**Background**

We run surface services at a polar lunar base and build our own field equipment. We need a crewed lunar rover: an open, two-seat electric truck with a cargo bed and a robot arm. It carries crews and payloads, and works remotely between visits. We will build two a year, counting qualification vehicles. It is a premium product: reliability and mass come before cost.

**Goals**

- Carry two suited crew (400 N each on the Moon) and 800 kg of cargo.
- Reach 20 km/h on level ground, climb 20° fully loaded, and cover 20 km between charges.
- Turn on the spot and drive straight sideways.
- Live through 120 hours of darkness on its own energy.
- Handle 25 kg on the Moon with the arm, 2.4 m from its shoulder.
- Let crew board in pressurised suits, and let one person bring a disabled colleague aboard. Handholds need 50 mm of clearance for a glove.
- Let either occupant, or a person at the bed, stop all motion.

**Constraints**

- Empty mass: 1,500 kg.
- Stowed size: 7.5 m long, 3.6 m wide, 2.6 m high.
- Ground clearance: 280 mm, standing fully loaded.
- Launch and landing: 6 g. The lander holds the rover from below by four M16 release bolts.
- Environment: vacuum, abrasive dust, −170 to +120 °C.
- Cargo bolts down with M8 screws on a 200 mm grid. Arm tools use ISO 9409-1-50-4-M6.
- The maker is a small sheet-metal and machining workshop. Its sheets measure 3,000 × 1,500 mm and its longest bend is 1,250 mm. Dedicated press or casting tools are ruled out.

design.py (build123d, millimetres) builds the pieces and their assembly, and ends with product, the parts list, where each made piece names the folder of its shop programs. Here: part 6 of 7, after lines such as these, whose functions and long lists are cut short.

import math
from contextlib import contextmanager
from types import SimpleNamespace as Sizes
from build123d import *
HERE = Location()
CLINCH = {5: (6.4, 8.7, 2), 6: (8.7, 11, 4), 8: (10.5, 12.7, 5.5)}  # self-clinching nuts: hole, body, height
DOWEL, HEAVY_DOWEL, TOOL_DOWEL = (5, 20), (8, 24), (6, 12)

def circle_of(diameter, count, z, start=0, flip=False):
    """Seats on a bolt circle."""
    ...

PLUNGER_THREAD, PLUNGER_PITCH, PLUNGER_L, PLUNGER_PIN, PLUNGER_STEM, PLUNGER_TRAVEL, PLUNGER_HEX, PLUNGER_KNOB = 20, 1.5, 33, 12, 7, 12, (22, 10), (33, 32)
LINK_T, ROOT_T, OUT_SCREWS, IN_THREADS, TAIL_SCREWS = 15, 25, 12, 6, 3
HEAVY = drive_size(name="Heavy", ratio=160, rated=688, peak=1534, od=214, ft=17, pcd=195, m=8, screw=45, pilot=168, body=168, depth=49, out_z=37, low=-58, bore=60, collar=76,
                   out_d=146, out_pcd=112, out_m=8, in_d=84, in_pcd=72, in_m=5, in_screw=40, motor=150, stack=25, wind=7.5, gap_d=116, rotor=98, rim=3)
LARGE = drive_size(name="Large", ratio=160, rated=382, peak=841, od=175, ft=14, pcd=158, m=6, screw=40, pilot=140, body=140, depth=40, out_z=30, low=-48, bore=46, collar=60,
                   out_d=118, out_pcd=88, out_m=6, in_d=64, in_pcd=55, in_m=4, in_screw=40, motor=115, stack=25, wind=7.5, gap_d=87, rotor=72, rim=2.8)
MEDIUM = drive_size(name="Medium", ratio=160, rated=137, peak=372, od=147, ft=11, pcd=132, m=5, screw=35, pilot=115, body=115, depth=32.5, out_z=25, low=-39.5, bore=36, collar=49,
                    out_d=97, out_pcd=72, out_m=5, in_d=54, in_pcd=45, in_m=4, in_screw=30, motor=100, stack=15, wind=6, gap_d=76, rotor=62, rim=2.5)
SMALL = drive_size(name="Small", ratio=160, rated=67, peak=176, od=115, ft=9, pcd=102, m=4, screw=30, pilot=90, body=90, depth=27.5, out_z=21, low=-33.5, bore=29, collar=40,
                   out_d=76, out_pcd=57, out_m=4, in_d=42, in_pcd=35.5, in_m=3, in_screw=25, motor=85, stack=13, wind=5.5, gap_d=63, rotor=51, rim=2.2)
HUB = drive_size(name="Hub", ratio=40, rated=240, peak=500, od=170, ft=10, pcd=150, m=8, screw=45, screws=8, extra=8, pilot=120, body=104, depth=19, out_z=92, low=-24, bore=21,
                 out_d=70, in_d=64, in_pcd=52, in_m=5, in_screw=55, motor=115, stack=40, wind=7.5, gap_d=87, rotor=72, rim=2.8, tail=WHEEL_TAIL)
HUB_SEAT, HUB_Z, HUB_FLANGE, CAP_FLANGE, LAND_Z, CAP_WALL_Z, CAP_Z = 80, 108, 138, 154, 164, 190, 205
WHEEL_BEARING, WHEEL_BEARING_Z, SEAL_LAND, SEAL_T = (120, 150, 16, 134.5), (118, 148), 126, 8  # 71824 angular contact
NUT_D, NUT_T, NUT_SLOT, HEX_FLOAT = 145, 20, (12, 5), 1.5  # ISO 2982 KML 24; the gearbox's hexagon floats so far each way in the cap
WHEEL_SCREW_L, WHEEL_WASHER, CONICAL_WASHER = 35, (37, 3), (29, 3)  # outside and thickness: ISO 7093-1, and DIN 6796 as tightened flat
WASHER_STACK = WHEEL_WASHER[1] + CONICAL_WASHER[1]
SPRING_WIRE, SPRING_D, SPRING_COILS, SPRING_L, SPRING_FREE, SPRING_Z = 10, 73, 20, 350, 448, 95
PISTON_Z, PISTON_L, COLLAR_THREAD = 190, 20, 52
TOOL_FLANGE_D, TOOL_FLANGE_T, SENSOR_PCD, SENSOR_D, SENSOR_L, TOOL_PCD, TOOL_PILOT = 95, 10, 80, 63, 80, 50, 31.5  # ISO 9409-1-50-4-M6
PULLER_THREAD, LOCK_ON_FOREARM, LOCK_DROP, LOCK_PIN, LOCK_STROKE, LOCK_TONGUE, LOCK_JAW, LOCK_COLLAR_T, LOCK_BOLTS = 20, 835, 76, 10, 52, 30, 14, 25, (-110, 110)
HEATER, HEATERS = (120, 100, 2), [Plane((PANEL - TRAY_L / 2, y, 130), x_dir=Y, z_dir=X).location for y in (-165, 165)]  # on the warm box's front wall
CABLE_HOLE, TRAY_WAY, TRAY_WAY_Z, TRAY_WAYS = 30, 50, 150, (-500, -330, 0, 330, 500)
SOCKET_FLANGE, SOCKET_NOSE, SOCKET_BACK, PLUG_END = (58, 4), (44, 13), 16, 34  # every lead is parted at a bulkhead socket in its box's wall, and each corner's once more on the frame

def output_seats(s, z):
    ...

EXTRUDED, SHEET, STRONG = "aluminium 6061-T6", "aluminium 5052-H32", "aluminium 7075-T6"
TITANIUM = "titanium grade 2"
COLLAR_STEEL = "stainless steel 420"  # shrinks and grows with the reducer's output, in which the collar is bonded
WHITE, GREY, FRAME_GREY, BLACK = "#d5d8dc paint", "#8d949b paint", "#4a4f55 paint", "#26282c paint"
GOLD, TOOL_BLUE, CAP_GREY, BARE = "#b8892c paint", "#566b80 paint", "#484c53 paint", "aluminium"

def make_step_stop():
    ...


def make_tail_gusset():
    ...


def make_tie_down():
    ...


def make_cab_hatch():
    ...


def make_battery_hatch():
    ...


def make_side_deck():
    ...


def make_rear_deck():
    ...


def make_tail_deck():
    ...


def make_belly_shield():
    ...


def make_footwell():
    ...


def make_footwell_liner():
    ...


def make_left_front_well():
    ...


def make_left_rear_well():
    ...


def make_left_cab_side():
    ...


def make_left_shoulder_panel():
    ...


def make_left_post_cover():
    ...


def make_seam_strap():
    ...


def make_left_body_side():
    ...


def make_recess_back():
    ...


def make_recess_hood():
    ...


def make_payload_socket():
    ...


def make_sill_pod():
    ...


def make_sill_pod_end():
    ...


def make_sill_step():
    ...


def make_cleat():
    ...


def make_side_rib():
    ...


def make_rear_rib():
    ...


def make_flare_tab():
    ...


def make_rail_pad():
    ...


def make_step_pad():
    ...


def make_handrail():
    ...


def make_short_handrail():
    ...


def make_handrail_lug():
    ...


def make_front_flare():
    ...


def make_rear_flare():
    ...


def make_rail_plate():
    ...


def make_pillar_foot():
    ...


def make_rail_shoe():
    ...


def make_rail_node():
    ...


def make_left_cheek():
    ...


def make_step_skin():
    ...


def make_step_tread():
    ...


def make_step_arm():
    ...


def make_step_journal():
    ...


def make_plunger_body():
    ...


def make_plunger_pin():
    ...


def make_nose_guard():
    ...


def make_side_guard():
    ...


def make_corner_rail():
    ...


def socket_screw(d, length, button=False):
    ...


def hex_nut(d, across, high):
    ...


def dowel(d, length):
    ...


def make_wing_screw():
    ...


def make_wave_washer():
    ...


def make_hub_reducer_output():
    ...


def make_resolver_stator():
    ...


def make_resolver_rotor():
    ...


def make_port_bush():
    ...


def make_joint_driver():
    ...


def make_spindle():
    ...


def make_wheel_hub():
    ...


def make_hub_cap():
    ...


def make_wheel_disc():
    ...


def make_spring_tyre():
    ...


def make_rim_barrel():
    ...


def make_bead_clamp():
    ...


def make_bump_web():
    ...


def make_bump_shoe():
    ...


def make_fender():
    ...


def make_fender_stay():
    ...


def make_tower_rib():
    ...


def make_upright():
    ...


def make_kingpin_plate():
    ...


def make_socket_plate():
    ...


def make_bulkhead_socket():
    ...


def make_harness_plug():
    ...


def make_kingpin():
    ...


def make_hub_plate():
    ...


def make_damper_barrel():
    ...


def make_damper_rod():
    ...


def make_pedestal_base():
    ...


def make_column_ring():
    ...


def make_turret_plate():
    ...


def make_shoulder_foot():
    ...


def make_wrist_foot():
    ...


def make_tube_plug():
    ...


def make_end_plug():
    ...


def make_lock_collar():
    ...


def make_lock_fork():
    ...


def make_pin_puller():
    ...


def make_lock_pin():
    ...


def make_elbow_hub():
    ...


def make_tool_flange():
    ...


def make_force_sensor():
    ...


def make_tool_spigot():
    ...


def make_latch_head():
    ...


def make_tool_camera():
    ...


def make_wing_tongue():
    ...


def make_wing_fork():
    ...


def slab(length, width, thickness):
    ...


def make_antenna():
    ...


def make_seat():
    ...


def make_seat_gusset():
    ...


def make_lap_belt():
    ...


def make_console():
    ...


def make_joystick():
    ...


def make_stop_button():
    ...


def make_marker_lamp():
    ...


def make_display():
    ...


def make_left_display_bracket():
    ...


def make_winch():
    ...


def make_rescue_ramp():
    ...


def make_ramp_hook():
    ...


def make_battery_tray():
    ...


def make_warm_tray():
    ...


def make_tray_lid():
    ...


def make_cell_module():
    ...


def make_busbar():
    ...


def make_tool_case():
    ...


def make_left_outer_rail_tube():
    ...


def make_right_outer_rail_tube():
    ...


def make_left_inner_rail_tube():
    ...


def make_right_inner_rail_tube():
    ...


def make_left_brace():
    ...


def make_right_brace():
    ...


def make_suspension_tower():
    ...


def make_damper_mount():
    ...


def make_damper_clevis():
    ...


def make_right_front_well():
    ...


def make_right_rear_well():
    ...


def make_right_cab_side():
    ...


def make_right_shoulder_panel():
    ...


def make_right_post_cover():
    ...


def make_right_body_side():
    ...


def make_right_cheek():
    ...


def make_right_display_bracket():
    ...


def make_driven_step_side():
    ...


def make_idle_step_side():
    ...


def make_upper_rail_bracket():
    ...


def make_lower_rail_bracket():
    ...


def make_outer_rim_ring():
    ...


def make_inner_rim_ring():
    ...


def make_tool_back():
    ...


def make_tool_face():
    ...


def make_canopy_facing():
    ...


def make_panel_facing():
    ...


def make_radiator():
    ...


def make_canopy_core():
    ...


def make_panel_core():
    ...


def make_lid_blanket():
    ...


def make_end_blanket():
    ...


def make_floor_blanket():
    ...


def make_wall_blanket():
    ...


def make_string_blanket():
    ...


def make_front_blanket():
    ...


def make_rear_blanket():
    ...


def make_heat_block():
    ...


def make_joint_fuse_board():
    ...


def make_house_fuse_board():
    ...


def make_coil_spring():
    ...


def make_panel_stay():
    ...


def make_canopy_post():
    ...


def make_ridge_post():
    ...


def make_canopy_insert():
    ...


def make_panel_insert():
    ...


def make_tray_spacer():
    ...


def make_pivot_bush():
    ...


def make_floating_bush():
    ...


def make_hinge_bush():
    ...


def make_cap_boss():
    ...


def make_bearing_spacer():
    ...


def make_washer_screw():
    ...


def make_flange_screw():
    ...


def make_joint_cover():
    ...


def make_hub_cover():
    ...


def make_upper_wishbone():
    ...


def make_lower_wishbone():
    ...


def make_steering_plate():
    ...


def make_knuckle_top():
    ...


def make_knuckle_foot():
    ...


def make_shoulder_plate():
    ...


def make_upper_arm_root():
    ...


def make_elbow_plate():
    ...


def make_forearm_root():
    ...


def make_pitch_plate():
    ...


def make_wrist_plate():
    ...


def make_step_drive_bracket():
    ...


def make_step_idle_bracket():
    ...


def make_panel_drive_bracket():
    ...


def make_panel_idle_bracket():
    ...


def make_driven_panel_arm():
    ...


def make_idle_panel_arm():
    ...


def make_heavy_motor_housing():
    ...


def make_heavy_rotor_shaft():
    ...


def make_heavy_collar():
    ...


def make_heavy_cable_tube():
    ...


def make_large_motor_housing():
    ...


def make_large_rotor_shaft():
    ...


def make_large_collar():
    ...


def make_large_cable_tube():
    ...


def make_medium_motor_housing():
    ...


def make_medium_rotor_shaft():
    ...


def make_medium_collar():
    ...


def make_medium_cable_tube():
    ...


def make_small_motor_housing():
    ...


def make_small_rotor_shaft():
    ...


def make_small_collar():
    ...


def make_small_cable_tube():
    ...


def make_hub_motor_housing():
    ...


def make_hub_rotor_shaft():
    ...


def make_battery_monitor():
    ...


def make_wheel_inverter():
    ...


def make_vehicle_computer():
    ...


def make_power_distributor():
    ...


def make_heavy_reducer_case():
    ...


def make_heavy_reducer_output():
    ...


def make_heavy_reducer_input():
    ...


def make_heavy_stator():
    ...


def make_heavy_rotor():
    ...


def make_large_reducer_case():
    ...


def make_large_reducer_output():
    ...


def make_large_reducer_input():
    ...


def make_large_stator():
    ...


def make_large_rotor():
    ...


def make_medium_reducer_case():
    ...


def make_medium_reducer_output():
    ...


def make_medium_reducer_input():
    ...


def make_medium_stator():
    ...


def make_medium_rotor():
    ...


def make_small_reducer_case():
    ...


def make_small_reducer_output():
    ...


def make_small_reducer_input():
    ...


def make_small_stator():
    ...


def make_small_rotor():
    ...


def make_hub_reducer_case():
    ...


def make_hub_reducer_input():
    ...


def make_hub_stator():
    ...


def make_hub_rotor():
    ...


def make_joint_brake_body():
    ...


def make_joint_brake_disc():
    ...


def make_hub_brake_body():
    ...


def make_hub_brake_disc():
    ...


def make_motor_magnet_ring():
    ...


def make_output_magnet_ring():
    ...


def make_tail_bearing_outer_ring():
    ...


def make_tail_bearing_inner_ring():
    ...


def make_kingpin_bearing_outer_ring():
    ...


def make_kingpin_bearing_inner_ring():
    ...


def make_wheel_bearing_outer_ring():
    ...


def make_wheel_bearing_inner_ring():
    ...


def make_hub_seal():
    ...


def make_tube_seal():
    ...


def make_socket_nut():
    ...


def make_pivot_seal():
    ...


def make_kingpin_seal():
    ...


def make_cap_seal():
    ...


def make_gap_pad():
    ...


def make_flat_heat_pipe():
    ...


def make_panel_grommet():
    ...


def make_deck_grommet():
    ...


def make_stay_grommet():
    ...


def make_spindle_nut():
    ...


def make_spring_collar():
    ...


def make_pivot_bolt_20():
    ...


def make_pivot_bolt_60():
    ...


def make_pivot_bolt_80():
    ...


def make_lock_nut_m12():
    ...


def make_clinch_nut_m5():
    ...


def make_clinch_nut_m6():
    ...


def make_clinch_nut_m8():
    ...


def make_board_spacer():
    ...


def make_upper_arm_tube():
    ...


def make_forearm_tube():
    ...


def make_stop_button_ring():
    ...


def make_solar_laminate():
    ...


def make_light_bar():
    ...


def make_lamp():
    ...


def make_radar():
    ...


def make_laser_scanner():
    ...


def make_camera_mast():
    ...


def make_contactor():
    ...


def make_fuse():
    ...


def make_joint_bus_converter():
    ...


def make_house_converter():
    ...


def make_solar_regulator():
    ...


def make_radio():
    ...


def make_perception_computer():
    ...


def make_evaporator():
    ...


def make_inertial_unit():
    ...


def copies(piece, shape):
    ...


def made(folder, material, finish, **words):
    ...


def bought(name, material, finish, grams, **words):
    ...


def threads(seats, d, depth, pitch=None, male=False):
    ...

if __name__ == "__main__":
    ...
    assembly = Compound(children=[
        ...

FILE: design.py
        *copies("Step stop", make_step_stop()),  # Step stop
        *copies("Tool case", make_tool_case()),  # Tool case
        *copies("Left outer rail tube", make_left_outer_rail_tube()),  # Left outer rail tube
        *copies("Right outer rail tube", make_right_outer_rail_tube()),  # Right outer rail tube
        *copies("Left inner rail tube", make_left_inner_rail_tube()),  # Left inner rail tube
        *copies("Right inner rail tube", make_right_inner_rail_tube()),  # Right inner rail tube
        *copies("Left brace", make_left_brace()),  # Left brace
        *copies("Right brace", make_right_brace()),  # Right brace
        *copies("Handrail", make_handrail()),  # Handrail
        *copies("Short handrail", make_short_handrail()),  # Short handrail
        *copies("Suspension tower", make_suspension_tower()),  # Suspension tower
        *copies("Damper mount", make_damper_mount()),  # Damper mount
        *copies("Damper clevis", make_damper_clevis()),  # Damper clevis
        *copies("Tie down", make_tie_down()),  # Tie down
        *copies("Tail gusset", make_tail_gusset()),  # Tail gusset
        *copies("Socket plate", make_socket_plate()),  # Socket plate
        *copies("Tower rib", make_tower_rib()),  # Tower rib
        *copies("Cab hatch", make_cab_hatch()),  # Cab hatch
        *copies("Battery hatch", make_battery_hatch()),  # Battery hatch
        *copies("Side deck", make_side_deck()),  # Side deck
        *copies("Seat gusset", make_seat_gusset()),  # Seat gusset
        *copies("Rear deck", make_rear_deck()),  # Rear deck
        *copies("Tail deck", make_tail_deck()),  # Tail deck
        *copies("Belly shield", make_belly_shield()),  # Belly shield
        *copies("Footwell", make_footwell()),  # Footwell
        *copies("Footwell liner", make_footwell_liner()),  # Footwell liner
        *copies("Seam strap", make_seam_strap()),  # Seam strap
        *copies("Side rib", make_side_rib()),  # Side rib
        *copies("Rear rib", make_rear_rib()),  # Rear rib
        *copies("Flare tab", make_flare_tab()),  # Flare tab
        *copies("Recess back", make_recess_back()),  # Recess back
        *copies("Recess hood", make_recess_hood()),  # Recess hood
        *copies("Sill pod", make_sill_pod()),  # Sill pod
        *copies("Sill pod end", make_sill_pod_end()),  # Sill pod end
        *copies("Sill step", make_sill_step()),  # Sill step
        *copies("Pillar foot", make_pillar_foot()),  # Pillar foot
        *copies("Rail shoe", make_rail_shoe()),  # Rail shoe
        *copies("Rail node", make_rail_node()),  # Rail node
        *copies("Rail plate", make_rail_plate()),  # Rail plate
        *copies("Rail pad", make_rail_pad()),  # Rail pad
        *copies("Handrail lug", make_handrail_lug()),  # Handrail lug
        *copies("Upper rail bracket", make_upper_rail_bracket()),  # Upper rail bracket
        *copies("Lower rail bracket", make_lower_rail_bracket()),  # Lower rail bracket
        *copies("Step skin", make_step_skin()),  # Step skin
        *copies("Step tread", make_step_tread()),  # Step tread
        *copies("Nose guard", make_nose_guard()),  # Nose guard
        *copies("Side guard", make_side_guard()),  # Side guard
        *copies("Step pad", make_step_pad()),  # Step pad
        *copies("Bump web", make_bump_web()),  # Bump web
        *copies("Bead clamp", make_bead_clamp()),  # Bead clamp
        *copies("Fender stay", make_fender_stay()),  # Fender stay
        *copies("Pedestal base", make_pedestal_base()),  # Pedestal base
        *copies("Column ring", make_column_ring()),  # Column ring
        *copies("Seat", make_seat()),  # Seat
        *copies("Console", make_console()),  # Console
        *copies("Rescue ramp", make_rescue_ramp()),  # Rescue ramp
        *copies("Ramp hook", make_ramp_hook()),  # Ramp hook
        *copies("Battery tray", make_battery_tray()),  # Battery tray
        *copies("Warm tray", make_warm_tray()),  # Warm tray
        *copies("Tray lid", make_tray_lid()),  # Tray lid
        *copies("Heat block", make_heat_block()),  # Heat block
        *copies("Left front well", make_left_front_well()),  # Left front well
        *copies("Right front well", make_right_front_well()),  # Right front well
        *copies("Left rear well", make_left_rear_well()),  # Left rear well
        *copies("Right rear well", make_right_rear_well()),  # Right rear well
        *copies("Left cab side", make_left_cab_side()),  # Left cab side
        *copies("Right cab side", make_right_cab_side()),  # Right cab side
        *copies("Left shoulder panel", make_left_shoulder_panel()),  # Left shoulder panel
        *copies("Right shoulder panel", make_right_shoulder_panel()),  # Right shoulder panel
        *copies("Left post cover", make_left_post_cover()),  # Left post cover
        *copies("Right post cover", make_right_post_cover()),  # Right post cover
        *copies("Left body side", make_left_body_side()),  # Left body side
        *copies("Right body side", make_right_body_side()),  # Right body side
        *copies("Left cheek", make_left_cheek()),  # Left cheek
        *copies("Right cheek", make_right_cheek()),  # Right cheek
        *copies("Left display bracket", make_left_display_bracket()),  # Left display bracket
        *copies("Right display bracket", make_right_display_bracket()),  # Right display bracket
        *copies("Driven step side", make_driven_step_side()),  # Driven step side
        *copies("Idle step side", make_idle_step_side()),  # Idle step side
        *copies("Outer rim ring", make_outer_rim_ring()),  # Outer rim ring
        *copies("Inner rim ring", make_inner_rim_ring()),  # Inner rim ring
        *copies("Tool back", make_tool_back()),  # Tool back
        *copies("Tool face", make_tool_face()),  # Tool face
        *copies("Canopy facing", make_canopy_facing()),  # Canopy facing
        *copies("Panel facing", make_panel_facing()),  # Panel facing
        *copies("Radiator", make_radiator()),  # Radiator
        *copies("Canopy core", make_canopy_core()),  # Canopy core
        *copies("Panel core", make_panel_core()),  # Panel core
        *copies("Lid blanket", make_lid_blanket()),  # Lid blanket
        *copies("End blanket", make_end_blanket()),  # End blanket
        *copies("Floor blanket", make_floor_blanket()),  # Floor blanket
        *copies("Wall blanket", make_wall_blanket()),  # Wall blanket
        *copies("String blanket", make_string_blanket()),  # String blanket
        *copies("Front blanket", make_front_blanket()),  # Front blanket
        *copies("Rear blanket", make_rear_blanket()),  # Rear blanket
        *copies("Busbar", make_busbar()),  # Busbar
        *copies("Rim barrel", make_rim_barrel()),  # Rim barrel
        *copies("Bump shoe", make_bump_shoe()),  # Bump shoe
        *copies("Wheel disc", make_wheel_disc()),  # Wheel disc
        *copies("Front flare", make_front_flare()),  # Front flare
        *copies("Rear flare", make_rear_flare()),  # Rear flare
        *copies("Fender", make_fender()),  # Fender
        *copies("Corner rail", make_corner_rail()),  # Corner rail

        *copies("Coil spring", make_coil_spring()),  # Coil spring
        *copies("Panel stay", make_panel_stay()),  # Panel stay
        *copies("Cleat", make_cleat()),  # Cleat
        *copies("Canopy post", make_canopy_post()),  # Canopy post
        *copies("Ridge post", make_ridge_post()),  # Ridge post
        *copies("Canopy insert", make_canopy_insert()),  # Canopy insert
        *copies("Panel insert", make_panel_insert()),  # Panel insert
        *copies("Tray spacer", make_tray_spacer()),  # Tray spacer
        *copies("Pivot bush", make_pivot_bush()),  # Pivot bush
        *copies("Floating bush", make_floating_bush()),  # Floating bush
        *copies("Hinge bush", make_hinge_bush()),  # Hinge bush
        *copies("Step journal", make_step_journal()),  # Step journal
        *copies("Kingpin", make_kingpin()),  # Kingpin
        *copies("Spindle", make_spindle()),  # Spindle
        *copies("Bearing spacer", make_bearing_spacer()),  # Bearing spacer
        *copies("Wheel hub", make_wheel_hub()),  # Wheel hub
        *copies("Hub cap", make_hub_cap()),  # Hub cap
        *copies("Cap boss", make_cap_boss()),  # Cap boss
        *copies("Tube plug", make_tube_plug()),  # Tube plug
        *copies("End plug", make_end_plug()),  # End plug
        *copies("Elbow hub", make_elbow_hub()),  # Elbow hub
        *copies("Tool flange", make_tool_flange()),  # Tool flange
        *copies("Tool spigot", make_tool_spigot()),  # Tool spigot
        *copies("Joint cover", make_joint_cover()),  # Joint cover
        *copies("Hub cover", make_hub_cover()),  # Hub cover
        *copies("Turret plate", make_turret_plate()),  # Turret plate
        *copies("Payload socket", make_payload_socket()),  # Payload socket
        *copies("Upper wishbone", make_upper_wishbone()),  # Upper wishbone
        *copies("Lower wishbone", make_lower_wishbone()),  # Lower wishbone
        *copies("Upright", make_upright()),  # Upright
        *copies("Kingpin plate", make_kingpin_plate()),  # Kingpin plate
        *copies("Steering plate", make_steering_plate()),  # Steering plate
        *copies("Knuckle top", make_knuckle_top()),  # Knuckle top
        *copies("Knuckle foot", make_knuckle_foot()),  # Knuckle foot
        *copies("Hub plate", make_hub_plate()),  # Hub plate
        *copies("Shoulder foot", make_shoulder_foot()),  # Shoulder foot
        *copies("Shoulder plate", make_shoulder_plate()),  # Shoulder plate
        *copies("Upper arm root", make_upper_arm_root()),  # Upper arm root
        *copies("Elbow plate", make_elbow_plate()),  # Elbow plate
        *copies("Forearm root", make_forearm_root()),  # Forearm root
        *copies("Pitch plate", make_pitch_plate()),  # Pitch plate
        *copies("Wrist foot", make_wrist_foot()),  # Wrist foot
        *copies("Wrist plate", make_wrist_plate()),  # Wrist plate
        *copies("Lock collar", make_lock_collar()),  # Lock collar
        *copies("Lock fork", make_lock_fork()),  # Lock fork
        *copies("Wing fork", make_wing_fork()),  # Wing fork
        *copies("Wing tongue", make_wing_tongue()),  # Wing tongue
        *copies("Step drive bracket", make_step_drive_bracket()),  # Step drive bracket
        *copies("Step idle bracket", make_step_idle_bracket()),  # Step idle bracket
        *copies("Step arm", make_step_arm()),  # Step arm
        *copies("Panel drive bracket", make_panel_drive_bracket()),  # Panel drive bracket
        *copies("Panel idle bracket", make_panel_idle_bracket()),  # Panel idle bracket
        *copies("Driven panel arm", make_driven_panel_arm()),  # Driven panel arm
        *copies("Idle panel arm", make_idle_panel_arm()),  # Idle panel arm
        *copies("Heavy motor housing", make_heavy_motor_housing()),  # Heavy motor housing
        *copies("Heavy rotor shaft", make_heavy_rotor_shaft()),  # Heavy rotor shaft
        *copies("Heavy collar", make_heavy_collar()),  # Heavy collar
        *copies("Heavy cable tube", make_heavy_cable_tube()),  # Heavy cable tube
        *copies("Large motor housing", make_large_motor_housing()),  # Large motor housing
        *copies("Large rotor shaft", make_large_rotor_shaft()),  # Large rotor shaft
        *copies("Large collar", make_large_collar()),  # Large collar
        *copies("Large cable tube", make_large_cable_tube()),  # Large cable tube
        *copies("Medium motor housing", make_medium_motor_housing()),  # Medium motor housing
        *copies("Medium rotor shaft", make_medium_rotor_shaft()),  # Medium rotor shaft
        *copies("Medium collar", make_medium_collar()),  # Medium collar
        *copies("Medium cable tube", make_medium_cable_tube()),  # Medium cable tube
        *copies("Small motor housing", make_small_motor_housing()),  # Small motor housing
        *copies("Small rotor shaft", make_small_rotor_shaft()),  # Small rotor shaft
        *copies("Small collar", make_small_collar()),  # Small collar
        *copies("Small cable tube", make_small_cable_tube()),  # Small cable tube
        *copies("Hub motor housing", make_hub_motor_housing()),  # Hub motor housing
        *copies("Hub rotor shaft", make_hub_rotor_shaft()),  # Hub rotor shaft
        *copies("Joint driver", make_joint_driver()),  # Joint driver
        *copies("Battery monitor", make_battery_monitor()),  # Battery monitor
        *copies("Wheel inverter", make_wheel_inverter()),  # Wheel inverter
        *copies("Vehicle computer", make_vehicle_computer()),  # Vehicle computer
        *copies("Power distributor", make_power_distributor()),  # Power distributor
        *copies("Joint fuse board", make_joint_fuse_board()),  # Joint fuse board
        *copies("House fuse board", make_house_fuse_board()),  # House fuse board
        *copies("Heavy reducer case", make_heavy_reducer_case()),  # Heavy reducer case
        *copies("Heavy reducer output", make_heavy_reducer_output()),  # Heavy reducer output
        *copies("Heavy reducer input", make_heavy_reducer_input()),  # Heavy reducer input
        *copies("Heavy stator", make_heavy_stator()),  # Heavy stator
        *copies("Heavy rotor", make_heavy_rotor()),  # Heavy rotor
        *copies("Large reducer case", make_large_reducer_case()),  # Large reducer case
        *copies("Large reducer output", make_large_reducer_output()),  # Large reducer output
        *copies("Large reducer input", make_large_reducer_input()),  # Large reducer input
        *copies("Large stator", make_large_stator()),  # Large stator
        *copies("Large rotor", make_large_rotor()),  # Large rotor
        *copies("Medium reducer case", make_medium_reducer_case()),  # Medium reducer case
        *copies("Medium reducer output", make_medium_reducer_output()),  # Medium reducer output
        *copies("Medium reducer input", make_medium_reducer_input()),  # Medium reducer input
        *copies("Medium stator", make_medium_stator()),  # Medium stator
        *copies("Medium rotor", make_medium_rotor()),  # Medium rotor
        *copies("Small reducer case", make_small_reducer_case()),  # Small reducer case
        *copies("Small reducer output", make_small_reducer_output()),  # Small reducer output
        *copies("Small reducer input", make_small_reducer_input()),  # Small reducer input
        *copies("Small stator", make_small_stator()),  # Small stator
        *copies("Small rotor", make_small_rotor()),  # Small rotor
        *copies("Hub reducer case", make_hub_reducer_case()),  # Hub reducer case
        *copies("Hub reducer output", make_hub_reducer_output()),  # Hub reducer output
        *copies("Hub reducer input", make_hub_reducer_input()),  # Hub reducer input
        *copies("Hub stator", make_hub_stator()),  # Hub stator
        *copies("Hub rotor", make_hub_rotor()),  # Hub rotor
        *copies("Joint brake body", make_joint_brake_body()),  # Joint brake body
        *copies("Joint brake disc", make_joint_brake_disc()),  # Joint brake disc
        *copies("Light brake body", make_joint_brake_body()),  # Light brake body
        *copies("Light brake disc", make_joint_brake_disc()),  # Light brake disc
        *copies("Hub brake body", make_hub_brake_body()),  # Hub brake body
        *copies("Hub brake disc", make_hub_brake_disc()),  # Hub brake disc
        *copies("Resolver stator", make_resolver_stator()),  # Resolver stator
        *copies("Resolver rotor", make_resolver_rotor()),  # Resolver rotor
        *copies("Motor magnet ring", make_motor_magnet_ring()),  # Motor magnet ring
        *copies("Output magnet ring", make_output_magnet_ring()),  # Output magnet ring
        *copies("Tail bearing outer ring", make_tail_bearing_outer_ring()),  # Tail bearing outer ring
        *copies("Tail bearing inner ring", make_tail_bearing_inner_ring()),  # Tail bearing inner ring
        *copies("Wave washer", make_wave_washer()),  # Wave washer
        *copies("Kingpin bearing outer ring", make_kingpin_bearing_outer_ring()),  # Kingpin bearing outer ring
        *copies("Kingpin bearing inner ring", make_kingpin_bearing_inner_ring()),  # Kingpin bearing inner ring
        *copies("Wheel bearing outer ring", make_wheel_bearing_outer_ring()),  # Wheel bearing outer ring
        *copies("Wheel bearing inner ring", make_wheel_bearing_inner_ring()),  # Wheel bearing inner ring
        *copies("Hub seal", make_hub_seal()),  # Hub seal
        *copies("Tube seal", make_tube_seal()),  # Tube seal
        *copies("Cap seal", make_cap_seal()),  # Cap seal
        *copies("Kingpin seal", make_kingpin_seal()),  # Kingpin seal
        *copies("Pivot seal", make_pivot_seal()),  # Pivot seal
        *copies("Port bush", make_port_bush()),  # Port bush
        *copies("Bulkhead socket", make_bulkhead_socket()),  # Bulkhead socket
        *copies("Socket nut", make_socket_nut()),  # Socket nut
        *copies("Harness plug", make_harness_plug()),  # Harness plug
        *copies("Panel grommet", make_panel_grommet()),  # Panel grommet
        *copies("Deck grommet", make_deck_grommet()),  # Deck grommet
        *copies("Stay grommet", make_stay_grommet()),  # Stay grommet
        *copies("Spindle nut", make_spindle_nut()),  # Spindle nut
        *copies("Spring tyre", make_spring_tyre()),  # Spring tyre
        *copies("Damper barrel", make_damper_barrel()),  # Damper barrel
        *copies("Damper rod", make_damper_rod()),  # Damper rod
        *copies("Spring collar", make_spring_collar()),  # Spring collar
        *copies("Pivot bolt 20", make_pivot_bolt_20()),  # Pivot bolt 20
        *copies("Pivot bolt 60", make_pivot_bolt_60()),  # Pivot bolt 60
        *copies("Pivot bolt 80", make_pivot_bolt_80()),  # Pivot bolt 80
        *copies("Lock nut M12", make_lock_nut_m12()),  # Lock nut M12
        *copies("Washer screw M12x35", make_washer_screw()),  # Washer screw M12x35
        *copies("Flange screw M8x20", make_flange_screw()),  # Flange screw M8x20
        *copies("Clinch nut M5", make_clinch_nut_m5()),  # Clinch nut M5
        *copies("Clinch nut M6", make_clinch_nut_m6()),  # Clinch nut M6
        *copies("Clinch nut M8", make_clinch_nut_m8()),  # Clinch nut M8
        *copies("Board spacer", make_board_spacer()),  # Board spacer
        *copies("Driver spacer", make_board_spacer()),  # Driver spacer
        *copies("Titanium screw M8x35", socket_screw(8, 35)),  # Titanium screw M8x35
        *copies("Titanium screw M3x40", socket_screw(3, 40)),  # Titanium screw M3x40
        *copies("Wing screw", make_wing_screw()),  # Wing screw
        *copies("Plunger body", make_plunger_body()),  # Plunger body
        *copies("Plunger pin", make_plunger_pin()),  # Plunger pin
        *copies("Plunger nut", hex_nut(PLUNGER_THREAD, 30, 10)),  # Plunger nut
        *copies("Dowel pin 5x20", dowel(*DOWEL)),  # Dowel pin 5x20
        *copies("Dowel pin 8x24", dowel(*HEAVY_DOWEL)),  # Dowel pin 8x24
        *copies("Dowel pin 6x12", dowel(*TOOL_DOWEL)),  # Dowel pin 6x12
        *copies("Upper arm tube", make_upper_arm_tube()),  # Upper arm tube
        *copies("Forearm tube", make_forearm_tube()),  # Forearm tube
        *copies("Force sensor", make_force_sensor()),  # Force sensor
        *copies("Latch head", make_latch_head()),  # Latch head
        *copies("Pin puller", make_pin_puller()),  # Pin puller
        *copies("Lock pin", make_lock_pin()),  # Lock pin
        *copies("Cell module", make_cell_module()),  # Cell module
        *copies("Display", make_display()),  # Display
        *copies("Antenna", make_antenna()),  # Antenna
        *copies("Stop button", make_stop_button()),  # Stop button
        *copies("Stop button ring", make_stop_button_ring()),  # Stop button ring
        *copies("Marker lamp", make_marker_lamp()),  # Marker lamp
        *copies("Joystick", make_joystick()),  # Joystick
        *copies("Lap belt", make_lap_belt()),  # Lap belt
        *copies("Winch", make_winch()),  # Winch
        *copies("Solar laminate", make_solar_laminate()),  # Solar laminate
        *copies("Light bar", make_light_bar()),  # Light bar
        *copies("Lamp", make_lamp()),  # Lamp
        *copies("Radar", make_radar()),  # Radar
        *copies("Laser scanner", make_laser_scanner()),  # Laser scanner
        *copies("Camera mast", make_camera_mast()),  # Camera mast
        *copies("Tool camera", make_tool_camera()),  # Tool camera
        *copies("Contactor", make_contactor()),  # Contactor
        *copies("Fuse", make_fuse()),  # Fuse
        *copies("Joint bus converter", make_joint_bus_converter()),  # Joint bus converter
        *copies("House converter", make_house_converter()),  # House converter
        *copies("Solar regulator", make_solar_regulator()),  # Solar regulator
        *copies("Radio", make_radio()),  # Radio
        *copies("Perception computer", make_perception_computer()),  # Perception computer
        *copies("Evaporator", make_evaporator()),  # Evaporator
        *copies("Flat heat pipe", make_flat_heat_pipe()),  # Flat heat pipe
        *copies("Gap pad", make_gap_pad()),  # Gap pad
        *copies("Box heater", slab(*HEATER)),  # Box heater
        *copies("Inertial unit", make_inertial_unit()),  # Inertial unit
        *copies("Button screw M4x10", socket_screw(4, 10, True)),  # Button screw M4x10
        *copies("Button screw M5x8", socket_screw(5, 8, True)),  # Button screw M5x8
        *copies("Button screw M5x10", socket_screw(5, 10, True)),  # Button screw M5x10
        *copies("Button screw M5x12", socket_screw(5, 12, True)),  # Button screw M5x12
        *copies("Button screw M5x16", socket_screw(5, 16, True)),  # Button screw M5x16
        *copies("Button screw M6x10", socket_screw(6, 10, True)),  # Button screw M6x10
        *copies("Button screw M6x16", socket_screw(6, 16, True)),  # Button screw M6x16
        *copies("Button screw M8x12", socket_screw(8, 12, True)),  # Button screw M8x12
        *copies("Button screw M8x16", socket_screw(8, 16, True)),  # Button screw M8x16
        *copies("Button screw M8x20", socket_screw(8, 20, True)),  # Button screw M8x20
        *copies("Button screw M8x25", socket_screw(8, 25, True)),  # Button screw M8x25
        *copies("Button screw M8x30", socket_screw(8, 30, True)),  # Button screw M8x30
        *copies("Button screw M8x35", socket_screw(8, 35, True)),  # Button screw M8x35
        *copies("Button screw M8x40", socket_screw(8, 40, True)),  # Button screw M8x40
        *copies("Button screw M10x25", socket_screw(10, 25, True)),  # Button screw M10x25
        *copies("Cap screw M3x16", socket_screw(3, 16)),  # Cap screw M3x16
        *copies("Cap screw M3x25", socket_screw(3, 25)),  # Cap screw M3x25
        *copies("Cap screw M4x10", socket_screw(4, 10)),  # Cap screw M4x10
        *copies("Cap screw M4x16", socket_screw(4, 16)),  # Cap screw M4x16
        *copies("Cap screw M4x30", socket_screw(4, 30)),  # Cap screw M4x30
        *copies("Cap screw M4x40", socket_screw(4, 40)),  # Cap screw M4x40
        *copies("Cap screw M5x12", socket_screw(5, 12)),  # Cap screw M5x12
        *copies("Cap screw M5x16", socket_screw(5, 16)),  # Cap screw M5x16
        *copies("Cap screw M5x20", socket_screw(5, 20)),  # Cap screw M5x20
        *copies("Cap screw M5x30", socket_screw(5, 30)),  # Cap screw M5x30
        *copies("Cap screw M5x35", socket_screw(5, 35)),  # Cap screw M5x35
        *copies("Cap screw M5x40", socket_screw(5, 40)),  # Cap screw M5x40
        *copies("Cap screw M5x55", socket_screw(5, 55)),  # Cap screw M5x55
        *copies("Cap screw M6x16", socket_screw(6, 16)),  # Cap screw M6x16
        *copies("Cap screw M6x20", socket_screw(6, 20)),  # Cap screw M6x20
        *copies("Cap screw M6x25", socket_screw(6, 25)),  # Cap screw M6x25
        *copies("Cap screw M6x40", socket_screw(6, 40)),  # Cap screw M6x40
        *copies("Cap screw M6x90", socket_screw(6, 90)),  # Cap screw M6x90
        *copies("Cap screw M8x16", socket_screw(8, 16)),  # Cap screw M8x16
        *copies("Cap screw M8x20", socket_screw(8, 20)),  # Cap screw M8x20
        *copies("Cap screw M8x25", socket_screw(8, 25)),  # Cap screw M8x25
        *copies("Cap screw M8x30", socket_screw(8, 30)),  # Cap screw M8x30
        *copies("Cap screw M8x35", socket_screw(8, 35)),  # Cap screw M8x35
        *copies("Cap screw M8x40", socket_screw(8, 40)),  # Cap screw M8x40
        *copies("Cap screw M8x45", socket_screw(8, 45)),  # Cap screw M8x45
    ])

    product = {
        "name": "Lunar Dawn crewed lunar terrain vehicle",
        "yearly": 2,
        "pieces": {
            "Left lower rail": made("left_lower_rail", EXTRUDED, FRAME_GREY),
            "Right lower rail": made("right_lower_rail", EXTRUDED, FRAME_GREY),
            "Left upper rail": made("left_upper_rail", EXTRUDED, FRAME_GREY),
            "Right upper rail": made("right_upper_rail", EXTRUDED, FRAME_GREY),
            "Left sill rail": made("left_sill_rail", EXTRUDED, FRAME_GREY),
            "Right sill rail": made("right_sill_rail", EXTRUDED, FRAME_GREY),
            "Left side rail": made("left_side_rail", EXTRUDED, FRAME_GREY),
            "Right side rail": made("right_side_rail", EXTRUDED, FRAME_GREY),
            "Left roof rail": made("left_roof_rail", EXTRUDED, GOLD),
            "Right roof rail": made("right_roof_rail", EXTRUDED, GOLD),
            "Bearer": made("bearer", EXTRUDED, FRAME_GREY),
            "Tray bearer": made("tray_bearer", EXTRUDED, FRAME_GREY),
            "Nose bearer": made("nose_bearer", EXTRUDED, FRAME_GREY),
            "Beam": made("beam", EXTRUDED, FRAME_GREY),
            "Seat beam": made("seat_beam", EXTRUDED, FRAME_GREY),
            "Cab beam": made("cab_beam", EXTRUDED, FRAME_GREY),
            "Post": made("post", EXTRUDED, FRAME_GREY),
            "Nose post": made("nose_post", EXTRUDED, FRAME_GREY),
            "Side post": made("side_post", EXTRUDED, FRAME_GREY),
            "Outrigger": made("outrigger", EXTRUDED, FRAME_GREY),
            "Pillar outrigger": made("pillar_outrigger", EXTRUDED, FRAME_GREY),
            "Tail outrigger": made("tail_outrigger", EXTRUDED, FRAME_GREY),
            "Tail chord": made("tail_chord", EXTRUDED, WHITE),
            "Tail strut": made("tail_strut", EXTRUDED, WHITE),
            "Frame diagonal": made("frame_diagonal", EXTRUDED, FRAME_GREY),
            "Left tail tie": made("left_tail_tie", EXTRUDED, FRAME_GREY),
            "Right tail tie": made("right_tail_tie", EXTRUDED, FRAME_GREY),
            "Left tail diagonal": made("left_tail_diagonal", EXTRUDED, FRAME_GREY),
            "Right tail diagonal": made("right_tail_diagonal", EXTRUDED, FRAME_GREY),
            "Front pillar": made("front_pillar", EXTRUDED, GOLD),
            "Rear pillar": made("rear_pillar", EXTRUDED, GOLD),
            "Column": made("column", EXTRUDED, BLACK),
            "Tail beam": made("tail_beam", EXTRUDED, GREY),
            "Pedestal beam": made("pedestal_beam", EXTRUDED, GREY),
            "End beam": made("end_beam", EXTRUDED, GREY),
            "Roof beam": made("roof_beam", EXTRUDED, GREY),
            "Lamp beam": made("lamp_beam", EXTRUDED, GREY),
            "Edge rail": made("edge_rail", EXTRUDED, GREY),
            "Seat rail": made("seat_rail", EXTRUDED, GREY),
            "Frame boss": made("frame_boss", EXTRUDED, FRAME_GREY),
            "Step stop": made("step_stop", EXTRUDED, FRAME_GREY),
            "Tool case": made("tool_case", EXTRUDED, TOOL_BLUE),
            "Left outer rail tube": made("left_outer_rail_tube", EXTRUDED, BLACK),
            "Right outer rail tube": made("right_outer_rail_tube", EXTRUDED, BLACK),
            "Left inner rail tube": made("left_inner_rail_tube", EXTRUDED, BLACK),
            "Right inner rail tube": made("right_inner_rail_tube", EXTRUDED, BLACK),
            "Left brace": made("left_brace", EXTRUDED, GOLD),
            "Right brace": made("right_brace", EXTRUDED, GOLD),
            "Handrail": made("handrail", EXTRUDED, GOLD),
            "Short handrail": made("short_handrail", EXTRUDED, GOLD),
            "Suspension tower": made("suspension_tower", EXTRUDED, FRAME_GREY),
            "Damper mount": made("damper_mount", EXTRUDED, FRAME_GREY),
            "Damper clevis": made("damper_clevis", EXTRUDED, BLACK),
            "Tie down": made("tie_down", EXTRUDED, FRAME_GREY),
            "Tail gusset": made("tail_gusset", SHEET, WHITE),
            "Socket plate": made("socket_plate", SHEET, FRAME_GREY),
            "Tower rib": made("tower_rib", SHEET, FRAME_GREY),
            "Cab hatch": made("cab_hatch", SHEET, GREY),
            "Battery hatch": made("battery_hatch", SHEET, GREY),
            "Side deck": made("side_deck", SHEET, GREY),
            "Seat gusset": made("seat_gusset", SHEET, GREY),
            "Rear deck": made("rear_deck", SHEET, GREY),
            "Tail deck": made("tail_deck", SHEET, GREY),
            "Belly shield": made("belly_shield", SHEET, FRAME_GREY),
            "Footwell": made("footwell", SHEET, GREY),
            "Footwell liner": made("footwell_liner", SHEET, GREY),
            "Seam strap": made("seam_strap", SHEET, WHITE),
            "Side rib": made("side_rib", SHEET, WHITE),
            "Rear rib": made("rear_rib", SHEET, WHITE),
            "Flare tab": made("flare_tab", SHEET, BLACK),
            "Recess back": made("recess_back", SHEET, GREY),
            "Recess hood": made("recess_hood", SHEET, GREY),
            "Sill pod": made("sill_pod", SHEET, WHITE),
            "Sill pod end": made("sill_pod_end", SHEET, WHITE),
            "Sill step": made("sill_step", SHEET, FRAME_GREY),
            "Pillar foot": made("pillar_foot", SHEET, GOLD),
            "Rail shoe": made("rail_shoe", SHEET, WHITE),
            "Rail node": made("rail_node", SHEET, WHITE),
            "Rail plate": made("rail_plate", SHEET, WHITE),
            "Rail pad": made("rail_pad", SHEET, WHITE),
            "Handrail lug": made("handrail_lug", SHEET, WHITE),
            "Upper rail bracket": made("upper_rail_bracket", SHEET, WHITE),
            "Lower rail bracket": made("lower_rail_bracket", SHEET, WHITE),
            "Step skin": made("step_skin", SHEET, WHITE),
            "Step tread": made("step_tread", SHEET, GREY),
            "Nose guard": made("nose_guard", SHEET, BLACK),
            "Side guard": made("side_guard", SHEET, BLACK),
            "Step pad": made("step_pad", SHEET, WHITE),
            "Bump web": made("bump_web", SHEET, BARE),
            "Bead clamp": made("bead_clamp", SHEET, BARE),
            "Fender stay": made("fender_stay", SHEET, BLACK),
            "Pedestal base": made("pedestal_base", SHEET, BLACK),
            "Column ring": made("column_ring", SHEET, BLACK),
            "Seat": made("seat", SHEET, GREY),
            "Console": made("console", SHEET, GREY),
            "Rescue ramp": made("rescue_ramp", SHEET, BARE),
            "Ramp hook": made("ramp_hook", SHEET, BARE),
            "Battery tray": made("battery_tray", SHEET, BARE),
            "Warm tray": made("warm_tray", SHEET, BARE),
            "Tray lid": made("tray_lid", SHEET, BARE),
            "Heat block": made("heat_block", SHEET, BARE),
            "Left front well": made("left_front_well", SHEET, WHITE),
            "Right front well": made("right_front_well", SHEET, WHITE),
            "Left rear well": made("left_rear_well", SHEET, WHITE),
            "Right rear well": made("right_rear_well", SHEET, WHITE),
            "Left cab side": made("left_cab_side", SHEET, WHITE),
            "Right cab side": made("right_cab_side", SHEET, WHITE),
            "Left shoulder panel": made("left_shoulder_panel", SHEET, WHITE),
            "Right shoulder panel": made("right_shoulder_panel", SHEET, WHITE),
            "Left post cover": made("left_post_cover", SHEET, WHITE),
            "Right post cover": made("right_post_cover", SHEET, WHITE),
            "Left body side": made("left_body_side", SHEET, WHITE),
            "Right body side": made("right_body_side", SHEET, WHITE),
            "Left cheek": made("left_cheek", SHEET, WHITE),
            "Right cheek": made("right_cheek", SHEET, WHITE),
            "Left display bracket": made("left_display_bracket", SHEET, BLACK),
            "Right display bracket": made("right_display_bracket", SHEET, BLACK),
            "Driven step side": made("driven_step_side", SHEET, WHITE),
            "Idle step side": made("idle_step_side", SHEET, WHITE),
            "Outer rim ring": made("outer_rim_ring", SHEET, BARE),
            "Inner rim ring": made("inner_rim_ring", SHEET, BARE),
            "Tool back": made("tool_back", SHEET, TOOL_BLUE),
            "Tool face": made("tool_face", SHEET, TOOL_BLUE),
            "Canopy facing": made("canopy_facing", SHEET, WHITE),
            "Panel facing": made("panel_facing", SHEET, GREY),
            "Radiator": made("radiator", SHEET, WHITE),
            "Canopy core": made("canopy_core", "foam", "white plastic"),
            "Panel core": made("panel_core", "foam", "grey plastic"),
            "Lid blanket": made("lid_blanket", "foam", "yellow plastic"),
            "End blanket": made("end_blanket", "foam", "yellow plastic"),
            "Floor blanket": made("floor_blanket", "foam", "yellow plastic"),
            "Wall blanket": made("wall_blanket", "foam", "yellow plastic"),
            "String blanket": made("string_blanket", "foam", "yellow plastic"),
            "Front blanket": made("front_blanket", "foam", "yellow plastic"),
            "Rear blanket": made("rear_blanket", "foam", "yellow plastic"),
            "Busbar": made("busbar", "copper", "copper"),
            "Rim barrel": made("rim_barrel", SHEET, BARE),
            "Bump shoe": made("bump_shoe", SHEET, BARE),
            "Wheel disc": made("wheel_disc", SHEET, "bright aluminium"),
            "Front flare": made("front_flare", "PC", "#d5d8dc plastic"),
            "Rear flare": made("rear_flare", "PC", "#d5d8dc plastic"),
            "Fender": made("fender", "PC", "#50555c plastic"),
            "Corner rail": made("corner_rail", "aluminium 6061-T4", WHITE),
            "Coil spring": made("coil_spring", "stainless spring steel 301", "stainless steel"),
            "Panel stay": made("panel_stay", EXTRUDED, BARE),
            "Cleat": made("cleat", EXTRUDED, BLACK),
            "Canopy post": made("canopy_post", EXTRUDED, WHITE),
            "Ridge post": made("ridge_post", EXTRUDED, WHITE),
            "Canopy insert": made("canopy_insert", EXTRUDED, BARE),
            "Panel insert": made("panel_insert", EXTRUDED, BARE),
            "Tray spacer": made("tray_spacer", "phenolic laminate", "brown plastic"),
            "Pivot bush": made("pivot_bush", "phosphor bronze", "bronze"),
            "Floating bush": made("floating_bush", "phosphor bronze", "bronze"),
            "Hinge bush": made("hinge_bush", "phosphor bronze", "bronze"),
            "Step journal": made("step_journal", "phosphor bronze", "bronze"),
            "Kingpin": made("kingpin", "stainless steel 303", "stainless steel"),
            "Spindle": made("spindle", TITANIUM, GREY),
            "Bearing spacer": made("bearing_spacer", "stainless steel 303", "stainless steel"),
            "Wheel hub": made("wheel_hub", TITANIUM, GREY),
            "Hub cap": made("hub_cap", STRONG, CAP_GREY),
            "Cap boss": made("cap_boss", STRONG, BLACK),
            "Tube plug": made("tube_plug", TITANIUM, BLACK),
            "End plug": made("end_plug", TITANIUM, BLACK),
            "Elbow hub": made("elbow_hub", STRONG, BLACK),
            "Tool flange": made("tool_flange", STRONG, BARE),
            "Tool spigot": made("tool_spigot", "stainless steel 303", "stainless steel"),
            "Joint cover": made("joint_cover", EXTRUDED, CAP_GREY),
            "Hub cover": made("hub_cover", EXTRUDED, CAP_GREY),
            "Turret plate": made("turret_plate", STRONG, BLACK),
            "Payload socket": made("payload_socket", STRONG, GREY),
            "Upper wishbone": made("upper_wishbone", STRONG, BLACK),
            "Lower wishbone": made("lower_wishbone", STRONG, BLACK),
            "Upright": made("upright", STRONG, BLACK),
            "Kingpin plate": made("kingpin_plate", TITANIUM, BLACK),
            "Steering plate": made("steering_plate", STRONG, BLACK),
            "Knuckle top": made("knuckle_top", STRONG, BLACK),
            "Knuckle foot": made("knuckle_foot", STRONG, BLACK),
            "Hub plate": made("hub_plate", STRONG, BLACK),
            "Shoulder foot": made("shoulder_foot", STRONG, BLACK),
            "Shoulder plate": made("shoulder_plate", STRONG, GREY),
            "Upper arm root": made("upper_arm_root", STRONG, GREY),
            "Elbow plate": made("elbow_plate", STRONG, GREY),
            "Forearm root": made("forearm_root", STRONG, GREY),
            "Pitch plate": made("pitch_plate", STRONG, GREY),
            "Wrist foot": made("wrist_foot", STRONG, GREY),
            "Wrist plate": made("wrist_plate", STRONG, GREY),
            "Lock collar": made("lock_collar", STRONG, BLACK),
            "Lock fork": made("lock_fork", STRONG, GREY),
            "Wing fork": made("wing_fork", STRONG, WHITE),
            "Wing tongue": made("wing_tongue", STRONG, GREY),
            "Step drive bracket": made("step_drive_bracket", STRONG, BLACK),
            "Step idle bracket": made("step_idle_bracket", STRONG, BLACK),
            "Step arm": made("step_arm", STRONG, BLACK),
            "Panel drive bracket": made("panel_drive_bracket", STRONG, GREY),
            "Panel idle bracket": made("panel_idle_bracket", STRONG, GREY),
            "Driven panel arm": made("driven_panel_arm", STRONG, GREY),
            "Idle panel arm": made("idle_panel_arm", STRONG, GREY),
            "Heavy motor housing": made("heavy_motor_housing", TITANIUM, CAP_GREY),
            "Heavy rotor shaft": made("heavy_rotor_shaft", TITANIUM, "titanium"),
            "Heavy collar": made("heavy_collar", COLLAR_STEEL, "stainless steel"),
            "Heavy cable tube": made("heavy_cable_tube", TITANIUM, "titanium"),
            "Large motor housing": made("large_motor_housing", TITANIUM, CAP_GREY),
            "Large rotor shaft": made("large_rotor_shaft", TITANIUM, "titanium"),
            "Large collar": made("large_collar", COLLAR_STEEL, "stainless steel"),
            "Large cable tube": made("large_cable_tube", TITANIUM, "titanium"),
            "Medium motor housing": made("medium_motor_housing", TITANIUM, CAP_GREY),
            "Medium rotor shaft": made("medium_rotor_shaft", TITANIUM, "titanium"),
            "Medium collar": made("medium_collar", COLLAR_STEEL, "stainless steel"),
            "Medium cable tube": made("medium_cable_tube", TITANIUM, "titanium"),
            "Small motor housing": made("small_motor_housing", TITANIUM, CAP_GREY),
            "Small rotor shaft": made("small_rotor_shaft", TITANIUM, "titanium"),
            "Small collar": made("small_collar", COLLAR_STEEL, "stainless steel"),
            "Small cable tube": made("small_cable_tube", TITANIUM, "titanium"),
            "Hub motor housing": made("hub_motor_housing", TITANIUM, CAP_GREY),
            "Hub rotor shaft": made("hub_rotor_shaft", TITANIUM, "titanium"),
            "Joint driver": made("joint_driver", "FR4", "green"),
            "Battery monitor": made("battery_monitor", "FR4", "green"),
            "Wheel inverter": made("wheel_inverter", "FR4", "green"),
            "Vehicle computer": made("vehicle_computer", "FR4", "green"),
            "Power distributor": made("power_distributor", "FR4", "green"),
            "Joint fuse board": made("joint_fuse_board", "FR4", "green"),
            "House fuse board": made("house_fuse_board", "FR4", "green"),
            "Heavy reducer case": bought("strain wave reducer, high-torque hollow unit 50 (SHG), 160 to 1, 688 N m", "alloy steel", "grey steel", 10200),
            "Heavy reducer output": bought("strain wave reducer, high-torque hollow unit 50 (SHG), 160 to 1, 688 N m", "bearing steel", "bright steel", 3000, threads=threads(output_seats(HEAVY, HEAVY.out_z), HEAVY.out_m, 1.5 * HEAVY.out_m)),
            "Heavy reducer input": bought("strain wave reducer, high-torque hollow unit 50 (SHG), 160 to 1, 688 N m", "alloy steel", "bright steel", 1300, threads=threads(circle_of(HEAVY.in_pcd, IN_THREADS, HEAVY.low, flip=True), HEAVY.in_m, 1.5 * HEAVY.in_m)),
            "Heavy stator": bought("frameless torque motor 150 x 25, 9 N m, 48 V", "laminated silicon steel and copper", "copper", 1590),
            "Heavy rotor": bought("frameless torque motor 150 x 25, 9 N m, 48 V", "steel ring with samarium-cobalt magnets", "nickel", 600),
            "Large reducer case": bought("strain wave reducer, high-torque hollow unit 40 (SHG), 160 to 1, 382 N m", "alloy steel", "grey steel", 5236),
            "Large reducer output": bought("strain wave reducer, high-torque hollow unit 40 (SHG), 160 to 1, 382 N m", "bearing steel", "bright steel", 1540, threads=threads(output_seats(LARGE, LARGE.out_z), LARGE.out_m, 1.5 * LARGE.out_m)),
            "Large reducer input": bought("strain wave reducer, high-torque hollow unit 40 (SHG), 160 to 1, 382 N m", "alloy steel", "bright steel", 660, threads=threads(circle_of(LARGE.in_pcd, IN_THREADS, LARGE.low, flip=True), LARGE.in_m, 1.5 * LARGE.in_m)),
            "Large stator": bought("frameless torque motor 115 x 25, 4.3 N m, 48 V", "laminated silicon steel and copper", "copper", 920),
            "Large rotor": bought("frameless torque motor 115 x 25, 4.3 N m, 48 V", "steel ring with samarium-cobalt magnets", "nickel", 340),
            "Medium reducer case": bought("strain wave reducer, hollow unit 32, 160 to 1, 137 N m", "alloy steel", "grey steel", 3060),
            "Medium reducer output": bought("strain wave reducer, hollow unit 32, 160 to 1, 137 N m", "bearing steel", "bright steel", 900, threads=threads(output_seats(MEDIUM, MEDIUM.out_z), MEDIUM.out_m, 1.5 * MEDIUM.out_m)),
            "Medium reducer input": bought("strain wave reducer, hollow unit 32, 160 to 1, 137 N m", "alloy steel", "bright steel", 400, threads=threads(circle_of(MEDIUM.in_pcd, IN_THREADS, MEDIUM.low, flip=True), MEDIUM.in_m, 1.5 * MEDIUM.in_m)),
            "Medium stator": bought("frameless torque motor 100 x 15, 2.4 N m, 48 V", "laminated silicon steel and copper", "copper", 440),
            "Medium rotor": bought("frameless torque motor 100 x 15, 2.4 N m, 48 V", "steel ring with samarium-cobalt magnets", "nickel", 190),
            "Small reducer case": bought("strain wave reducer, hollow unit 25, 160 to 1, 67 N m", "alloy steel", "grey steel", 1428),
            "Small reducer output": bought("strain wave reducer, hollow unit 25, 160 to 1, 67 N m", "bearing steel", "bright steel", 420, threads=threads(output_seats(SMALL, SMALL.out_z), SMALL.out_m, 1.5 * SMALL.out_m)),
            "Small reducer input": bought("strain wave reducer, hollow unit 25, 160 to 1, 67 N m", "alloy steel", "bright steel", 200, threads=threads(circle_of(SMALL.in_pcd, IN_THREADS, SMALL.low, flip=True), SMALL.in_m, 1.5 * SMALL.in_m)),
            "Small stator": bought("frameless torque motor 85 x 13, 1.4 N m, 48 V", "laminated silicon steel and copper", "copper", 335),
            "Small rotor": bought("frameless torque motor 85 x 13, 1.4 N m, 48 V", "steel ring with samarium-cobalt magnets", "nickel", 120),
            "Hub reducer case": bought("planetary gearbox, two stages, 40 to 1, 260 N m, hexagon output", "alloy steel", "grey steel", 4200),
            "Hub reducer output": bought("planetary gearbox, two stages, 40 to 1, 260 N m, hexagon output", "bearing steel", "bright steel", 1900, threads=threads([Pos(0, 0, CAP_Z + HEX_FLOAT - HUB_SEAT)], 10, 26)),
            "Hub reducer input": bought("planetary gearbox, two stages, 40 to 1, 260 N m, hexagon output", "alloy steel", "bright steel", 500, threads=threads(circle_of(HUB.in_pcd, IN_THREADS, HUB.low, flip=True), HUB.in_m, 1.5 * HUB.in_m)),
            "Hub stator": bought("frameless torque motor 115 x 40, 6.6 N m at 33 A, 2 kW from 2900 to 5700 rpm, 120 V", "laminated silicon steel and copper", "copper", 1250),
            "Hub rotor": bought("frameless torque motor 115 x 40, 6.6 N m at 33 A, 2 kW from 2900 to 5700 rpm, 120 V", "steel ring with samarium-cobalt magnets", "nickel", 550),
            "Joint brake body": bought("spring-applied hollow-shaft brake 5 N m, 48 V 8 W, bore 25 with two flats, 84 x 18", "steel", "black steel", 480),
            "Joint brake disc": bought("spring-applied hollow-shaft brake 5 N m, 48 V 8 W, bore 25 with two flats, 84 x 18", "steel", "steel", 120),
            "Light brake body": bought("spring-applied hollow-shaft brake 1 N m, 48 V 4 W, bore 25 with two flats, 84 x 18", "steel", "black steel", 440),
            "Light brake disc": bought("spring-applied hollow-shaft brake 1 N m, 48 V 4 W, bore 25 with two flats, 84 x 18", "steel", "steel", 120),
            "Hub brake body": bought("spring-applied hollow-shaft brake 10 N m, 120 V 20 W, bore 25 with two flats, 103 x 24", "steel", "black steel", 900),
            "Hub brake disc": bought("spring-applied hollow-shaft brake 10 N m, 120 V 20 W, bore 25 with two flats, 103 x 24", "steel", "steel", 225),
            "Resolver stator": bought("pancake resolver, bore 25", "steel", "steel", 260),
            "Resolver rotor": bought("pancake resolver, bore 25", "steel", "steel", 90),
            "Motor magnet ring": bought("multipole nonius encoder ring, axial, 45 x 25 x 5", "steel", "black steel", 38),
            "Output magnet ring": bought("multipole nonius encoder ring, axial, 34 x 19 x 4", "steel", "black steel", 18),
            "Tail bearing outer ring": bought("BEARING 6805, clearance C3", "bearing steel", "bright steel", 11),
            "Tail bearing inner ring": bought("BEARING 6805, clearance C3", "bearing steel", "bright steel", 11),
            "Wave washer": bought("wave spring washer for bearing 6805, 36.6 x 31 x 0.4, 3.8 high when free, 60 N", "spring steel", "bright steel", 0.9),
            "Kingpin bearing outer ring": bought("BEARING 6005, sealed, clearance C3", "bearing steel", "bright steel", 40),
            "Kingpin bearing inner ring": bought("BEARING 6005, sealed, clearance C3", "bearing steel", "bright steel", 40),
            "Wheel bearing outer ring": bought("angular contact ball bearing 71824, 120 x 150 x 16", "bearing steel", "bright steel", 260),
            "Wheel bearing inner ring": bought("angular contact ball bearing 71824, 120 x 150 x 16", "bearing steel", "bright steel", 260),
            "Hub seal": bought("spring-loaded PTFE lip seal 126 x 150 x 8", "PTFE", "white plastic", 70),
            "Tube seal": bought("spring-loaded PTFE lip seal 19 x 27 x 4", "PTFE", "white plastic", 2),
            "Cap seal": bought("PTFE felt dust washer 56 x 49, 2 free", "felt", "white plastic", 0.5),
            "Kingpin seal": bought("PTFE felt dust washer 58 x 50, 2.5 free", "felt", "white plastic", 0.8),
            "Pivot seal": bought("PTFE felt dust washer 30 x 22, 2.5 free", "felt", "white plastic", 0.4),
            "Port bush": bought("push-in cable bush for a 15 mm hole", "silicone", "black rubber", 0.5),

            "Bulkhead socket": bought("sealed circular connector, jam-nut bulkhead socket M50 x 1.5, keyed, with power and data contacts", "aluminium", "nickel", 95, threads=threads([HERE], TRAY_WAY, SOCKET_BACK, 1.5, True) + threads([Pos(0, 0, SOCKET_NOSE[1])], SOCKET_NOSE[0], SOCKET_NOSE[1] - SOCKET_FLANGE[1], 2, True)),
            "Socket nut": bought("jam nut M50 x 1.5", "aluminium", "nickel", 14, threads=threads([Pos(0, 0, 6)], TRAY_WAY, 6, 1.5)),
            "Harness plug": bought("sealed circular connector, keyed plug with coupling ring M44 x 2", "aluminium", "nickel", 90, threads=threads([Pos(0, 0, SOCKET_NOSE[1])], SOCKET_NOSE[0], SOCKET_NOSE[1] - SOCKET_FLANGE[1], 2)),
            "Panel grommet": bought("silicone grommet for a 30 mm hole, 30 x 24, 3 mm panel", "silicone", "black rubber", 4, flexible=True),
            "Deck grommet": bought("silicone grommet for a 30 mm hole, 30 x 24, 4 mm panel", "silicone", "black rubber", 5, flexible=True),
            "Stay grommet": bought("silicone grommet for a 30 mm hole, 30 x 24, 6 mm panel", "silicone", "black rubber", 6, flexible=True),
            "Spindle nut": bought("self-locking slotted nut KML 24, M120 x 2, 145 x 20", "steel", "blackened steel", 780, threads=threads([Pos(0, 0, NUT_T)], WHEEL_BEARING[0], NUT_T, 2)),
            "Spring tyre": bought("airless spring tyre 900 x 290", "spring steel mesh", "#6f747a paint", 14000),
            "Damper barrel": bought("coil-over damper, 522 long, 140 stroke, with end stops", "titanium", "dark grey paint", 1300, threads=threads([Pos(0, 0, SPRING_Z + 15)], COLLAR_THREAD, 40, 1.5, True)),
            "Damper rod": bought("coil-over damper, 522 long, 140 stroke, with end stops", "stainless steel", "chrome", 900),
            "Spring collar": bought("spring collar M52 x 1.5", "aluminium", "aluminium", 65, threads=threads([Pos(0, 0, 12)], COLLAR_THREAD, 12, 1.5)),
            "Pivot bolt 20": bought("shoulder screw 16 x 20, M12, ISO 7379, with bonded MoS2 dry film", "alloy steel", "blackened steel", 77, threads=threads([Pos(0, 0, -20)], 12, 18, male=True)),
            "Pivot bolt 60": bought("shoulder screw 16 x 60, M12, ISO 7379, with bonded MoS2 dry film", "alloy steel", "blackened steel", 141, threads=threads([Pos(0, 0, -60)], 12, 18, male=True)),
            "Pivot bolt 80": bought("shoulder screw 16 x 80, M12, ISO 7379, with bonded MoS2 dry film", "alloy steel", "blackened steel", 173, threads=threads([Pos(0, 0, -80)], 12, 18, male=True)),
            "Lock nut M12": bought("all-metal prevailing torque nut M12, ISO 7042", "steel", "zinc steel", 17, threads=threads([Pos(0, 0, 12)], 12, 12)),
            "Washer screw M12x35": bought("screw and washer assembly: socket cap screw M12 x 35 with captive conical spring washer DIN 6796 (3.95 high when free) and hardened washer 37 x 3", "alloy steel", "blackened steel", 82,
                                          threads=threads([HERE], 12, WHEEL_SCREW_L - WASHER_STACK, male=True)),
            "Flange screw M8x20": bought("flanged button head screw M8 x 20, ISO 7380-2", "stainless steel", "stainless steel", 12, threads=threads([HERE], 8, 20, male=True)),
            "Clinch nut M5": {"bought": "CLINCH M5"},
            "Clinch nut M6": {"bought": "CLINCH M6"},
            "Clinch nut M8": bought("self-clinching nut M8", "steel", "zinc steel", 3.5, threads=threads([Pos(0, 0, CLINCH[8][2])], 8, CLINCH[8][2] + 0.9)),
            "Board spacer": bought("spacer sleeve 6 x 3.2 x 10", "aluminium", "aluminium", 0.6),
            "Driver spacer": bought("insulating spacer sleeve 6 x 3.2 x 10, G10", "FR4", "green plastic", 0.4),
            "Titanium screw M8x35": bought("socket cap screw M8 x 35, Ti-6Al-4V", "titanium", "titanium", 11, threads=threads([HERE], 8, 35, male=True)),
            "Titanium screw M3x40": bought("socket cap screw M3 x 40, Ti-6Al-4V", "titanium", "titanium", 1.4, threads=threads([HERE], 3, 40, male=True)),
            "Wing screw": bought("wing screw M8 x 16, DIN 316", "stainless steel", "stainless steel", 24, threads=threads([HERE], 8, 16, male=True)),
            "Plunger body": bought("index plunger M20 x 1.5, pin 12, travel 12, spring-loaded, with rest position", "stainless steel", "stainless steel", 66, threads=threads([HERE], PLUNGER_THREAD, PLUNGER_L, PLUNGER_PITCH, True)),
            "Plunger pin": bought("index plunger M20 x 1.5, pin 12, travel 12, spring-loaded, with rest position", "stainless steel", "red paint", 66),
            "Plunger nut": {"bought": "ISO4035 M20x1.5"},
            "Dowel pin 5x20": bought("dowel pin ISO 2338 5 m6 x 20", "stainless steel", "stainless steel", 3.1),
            "Dowel pin 8x24": bought("dowel pin ISO 2338 8 m6 x 24", "stainless steel", "stainless steel", 9.4),
            "Dowel pin 6x12": bought("dowel pin ISO 2338 6 m6 x 12", "stainless steel", "stainless steel", 2.6),
            "Upper arm tube": bought("carbon fibre tube 90 x 3, 800 long, cut and drilled to order", "carbon fibre", "#2a2626 plastic", 1050),
            "Forearm tube": bought("carbon fibre tube 90 x 3, 900 long, cut and drilled to order", "carbon fibre", "#2a2626 plastic", 1180),
            "Force sensor": bought("six-axis force and torque sensor with overload clutch 24 V, ISO 9409-1-50-4-M6", "aluminium", "aluminium", 700, threads=threads(circle_of(TOOL_PCD, 4, SENSOR_L, 45), 6, 14)),
            "Latch head": bought("electric ball-lock payload coupler with index pin 24 V 10 W, locked by a spring and released by current", "titanium", "titanium", 600),
            "Pin puller": bought("resettable pin puller, linear actuator with gear motor 24 V 12 W, pin 10, stroke 52, 150 N, M20 nose", "titanium", "titanium", 280, threads=threads([Pos(0, 0, LOCK_TONGUE / 2 + 4 + LOCK_JAW)], PULLER_THREAD, LOCK_JAW, male=True)),
            "Lock pin": bought("resettable pin puller, linear actuator with gear motor 24 V 12 W, pin 10, stroke 52, 150 N, M20 nose", "stainless steel", "stainless steel", 60),
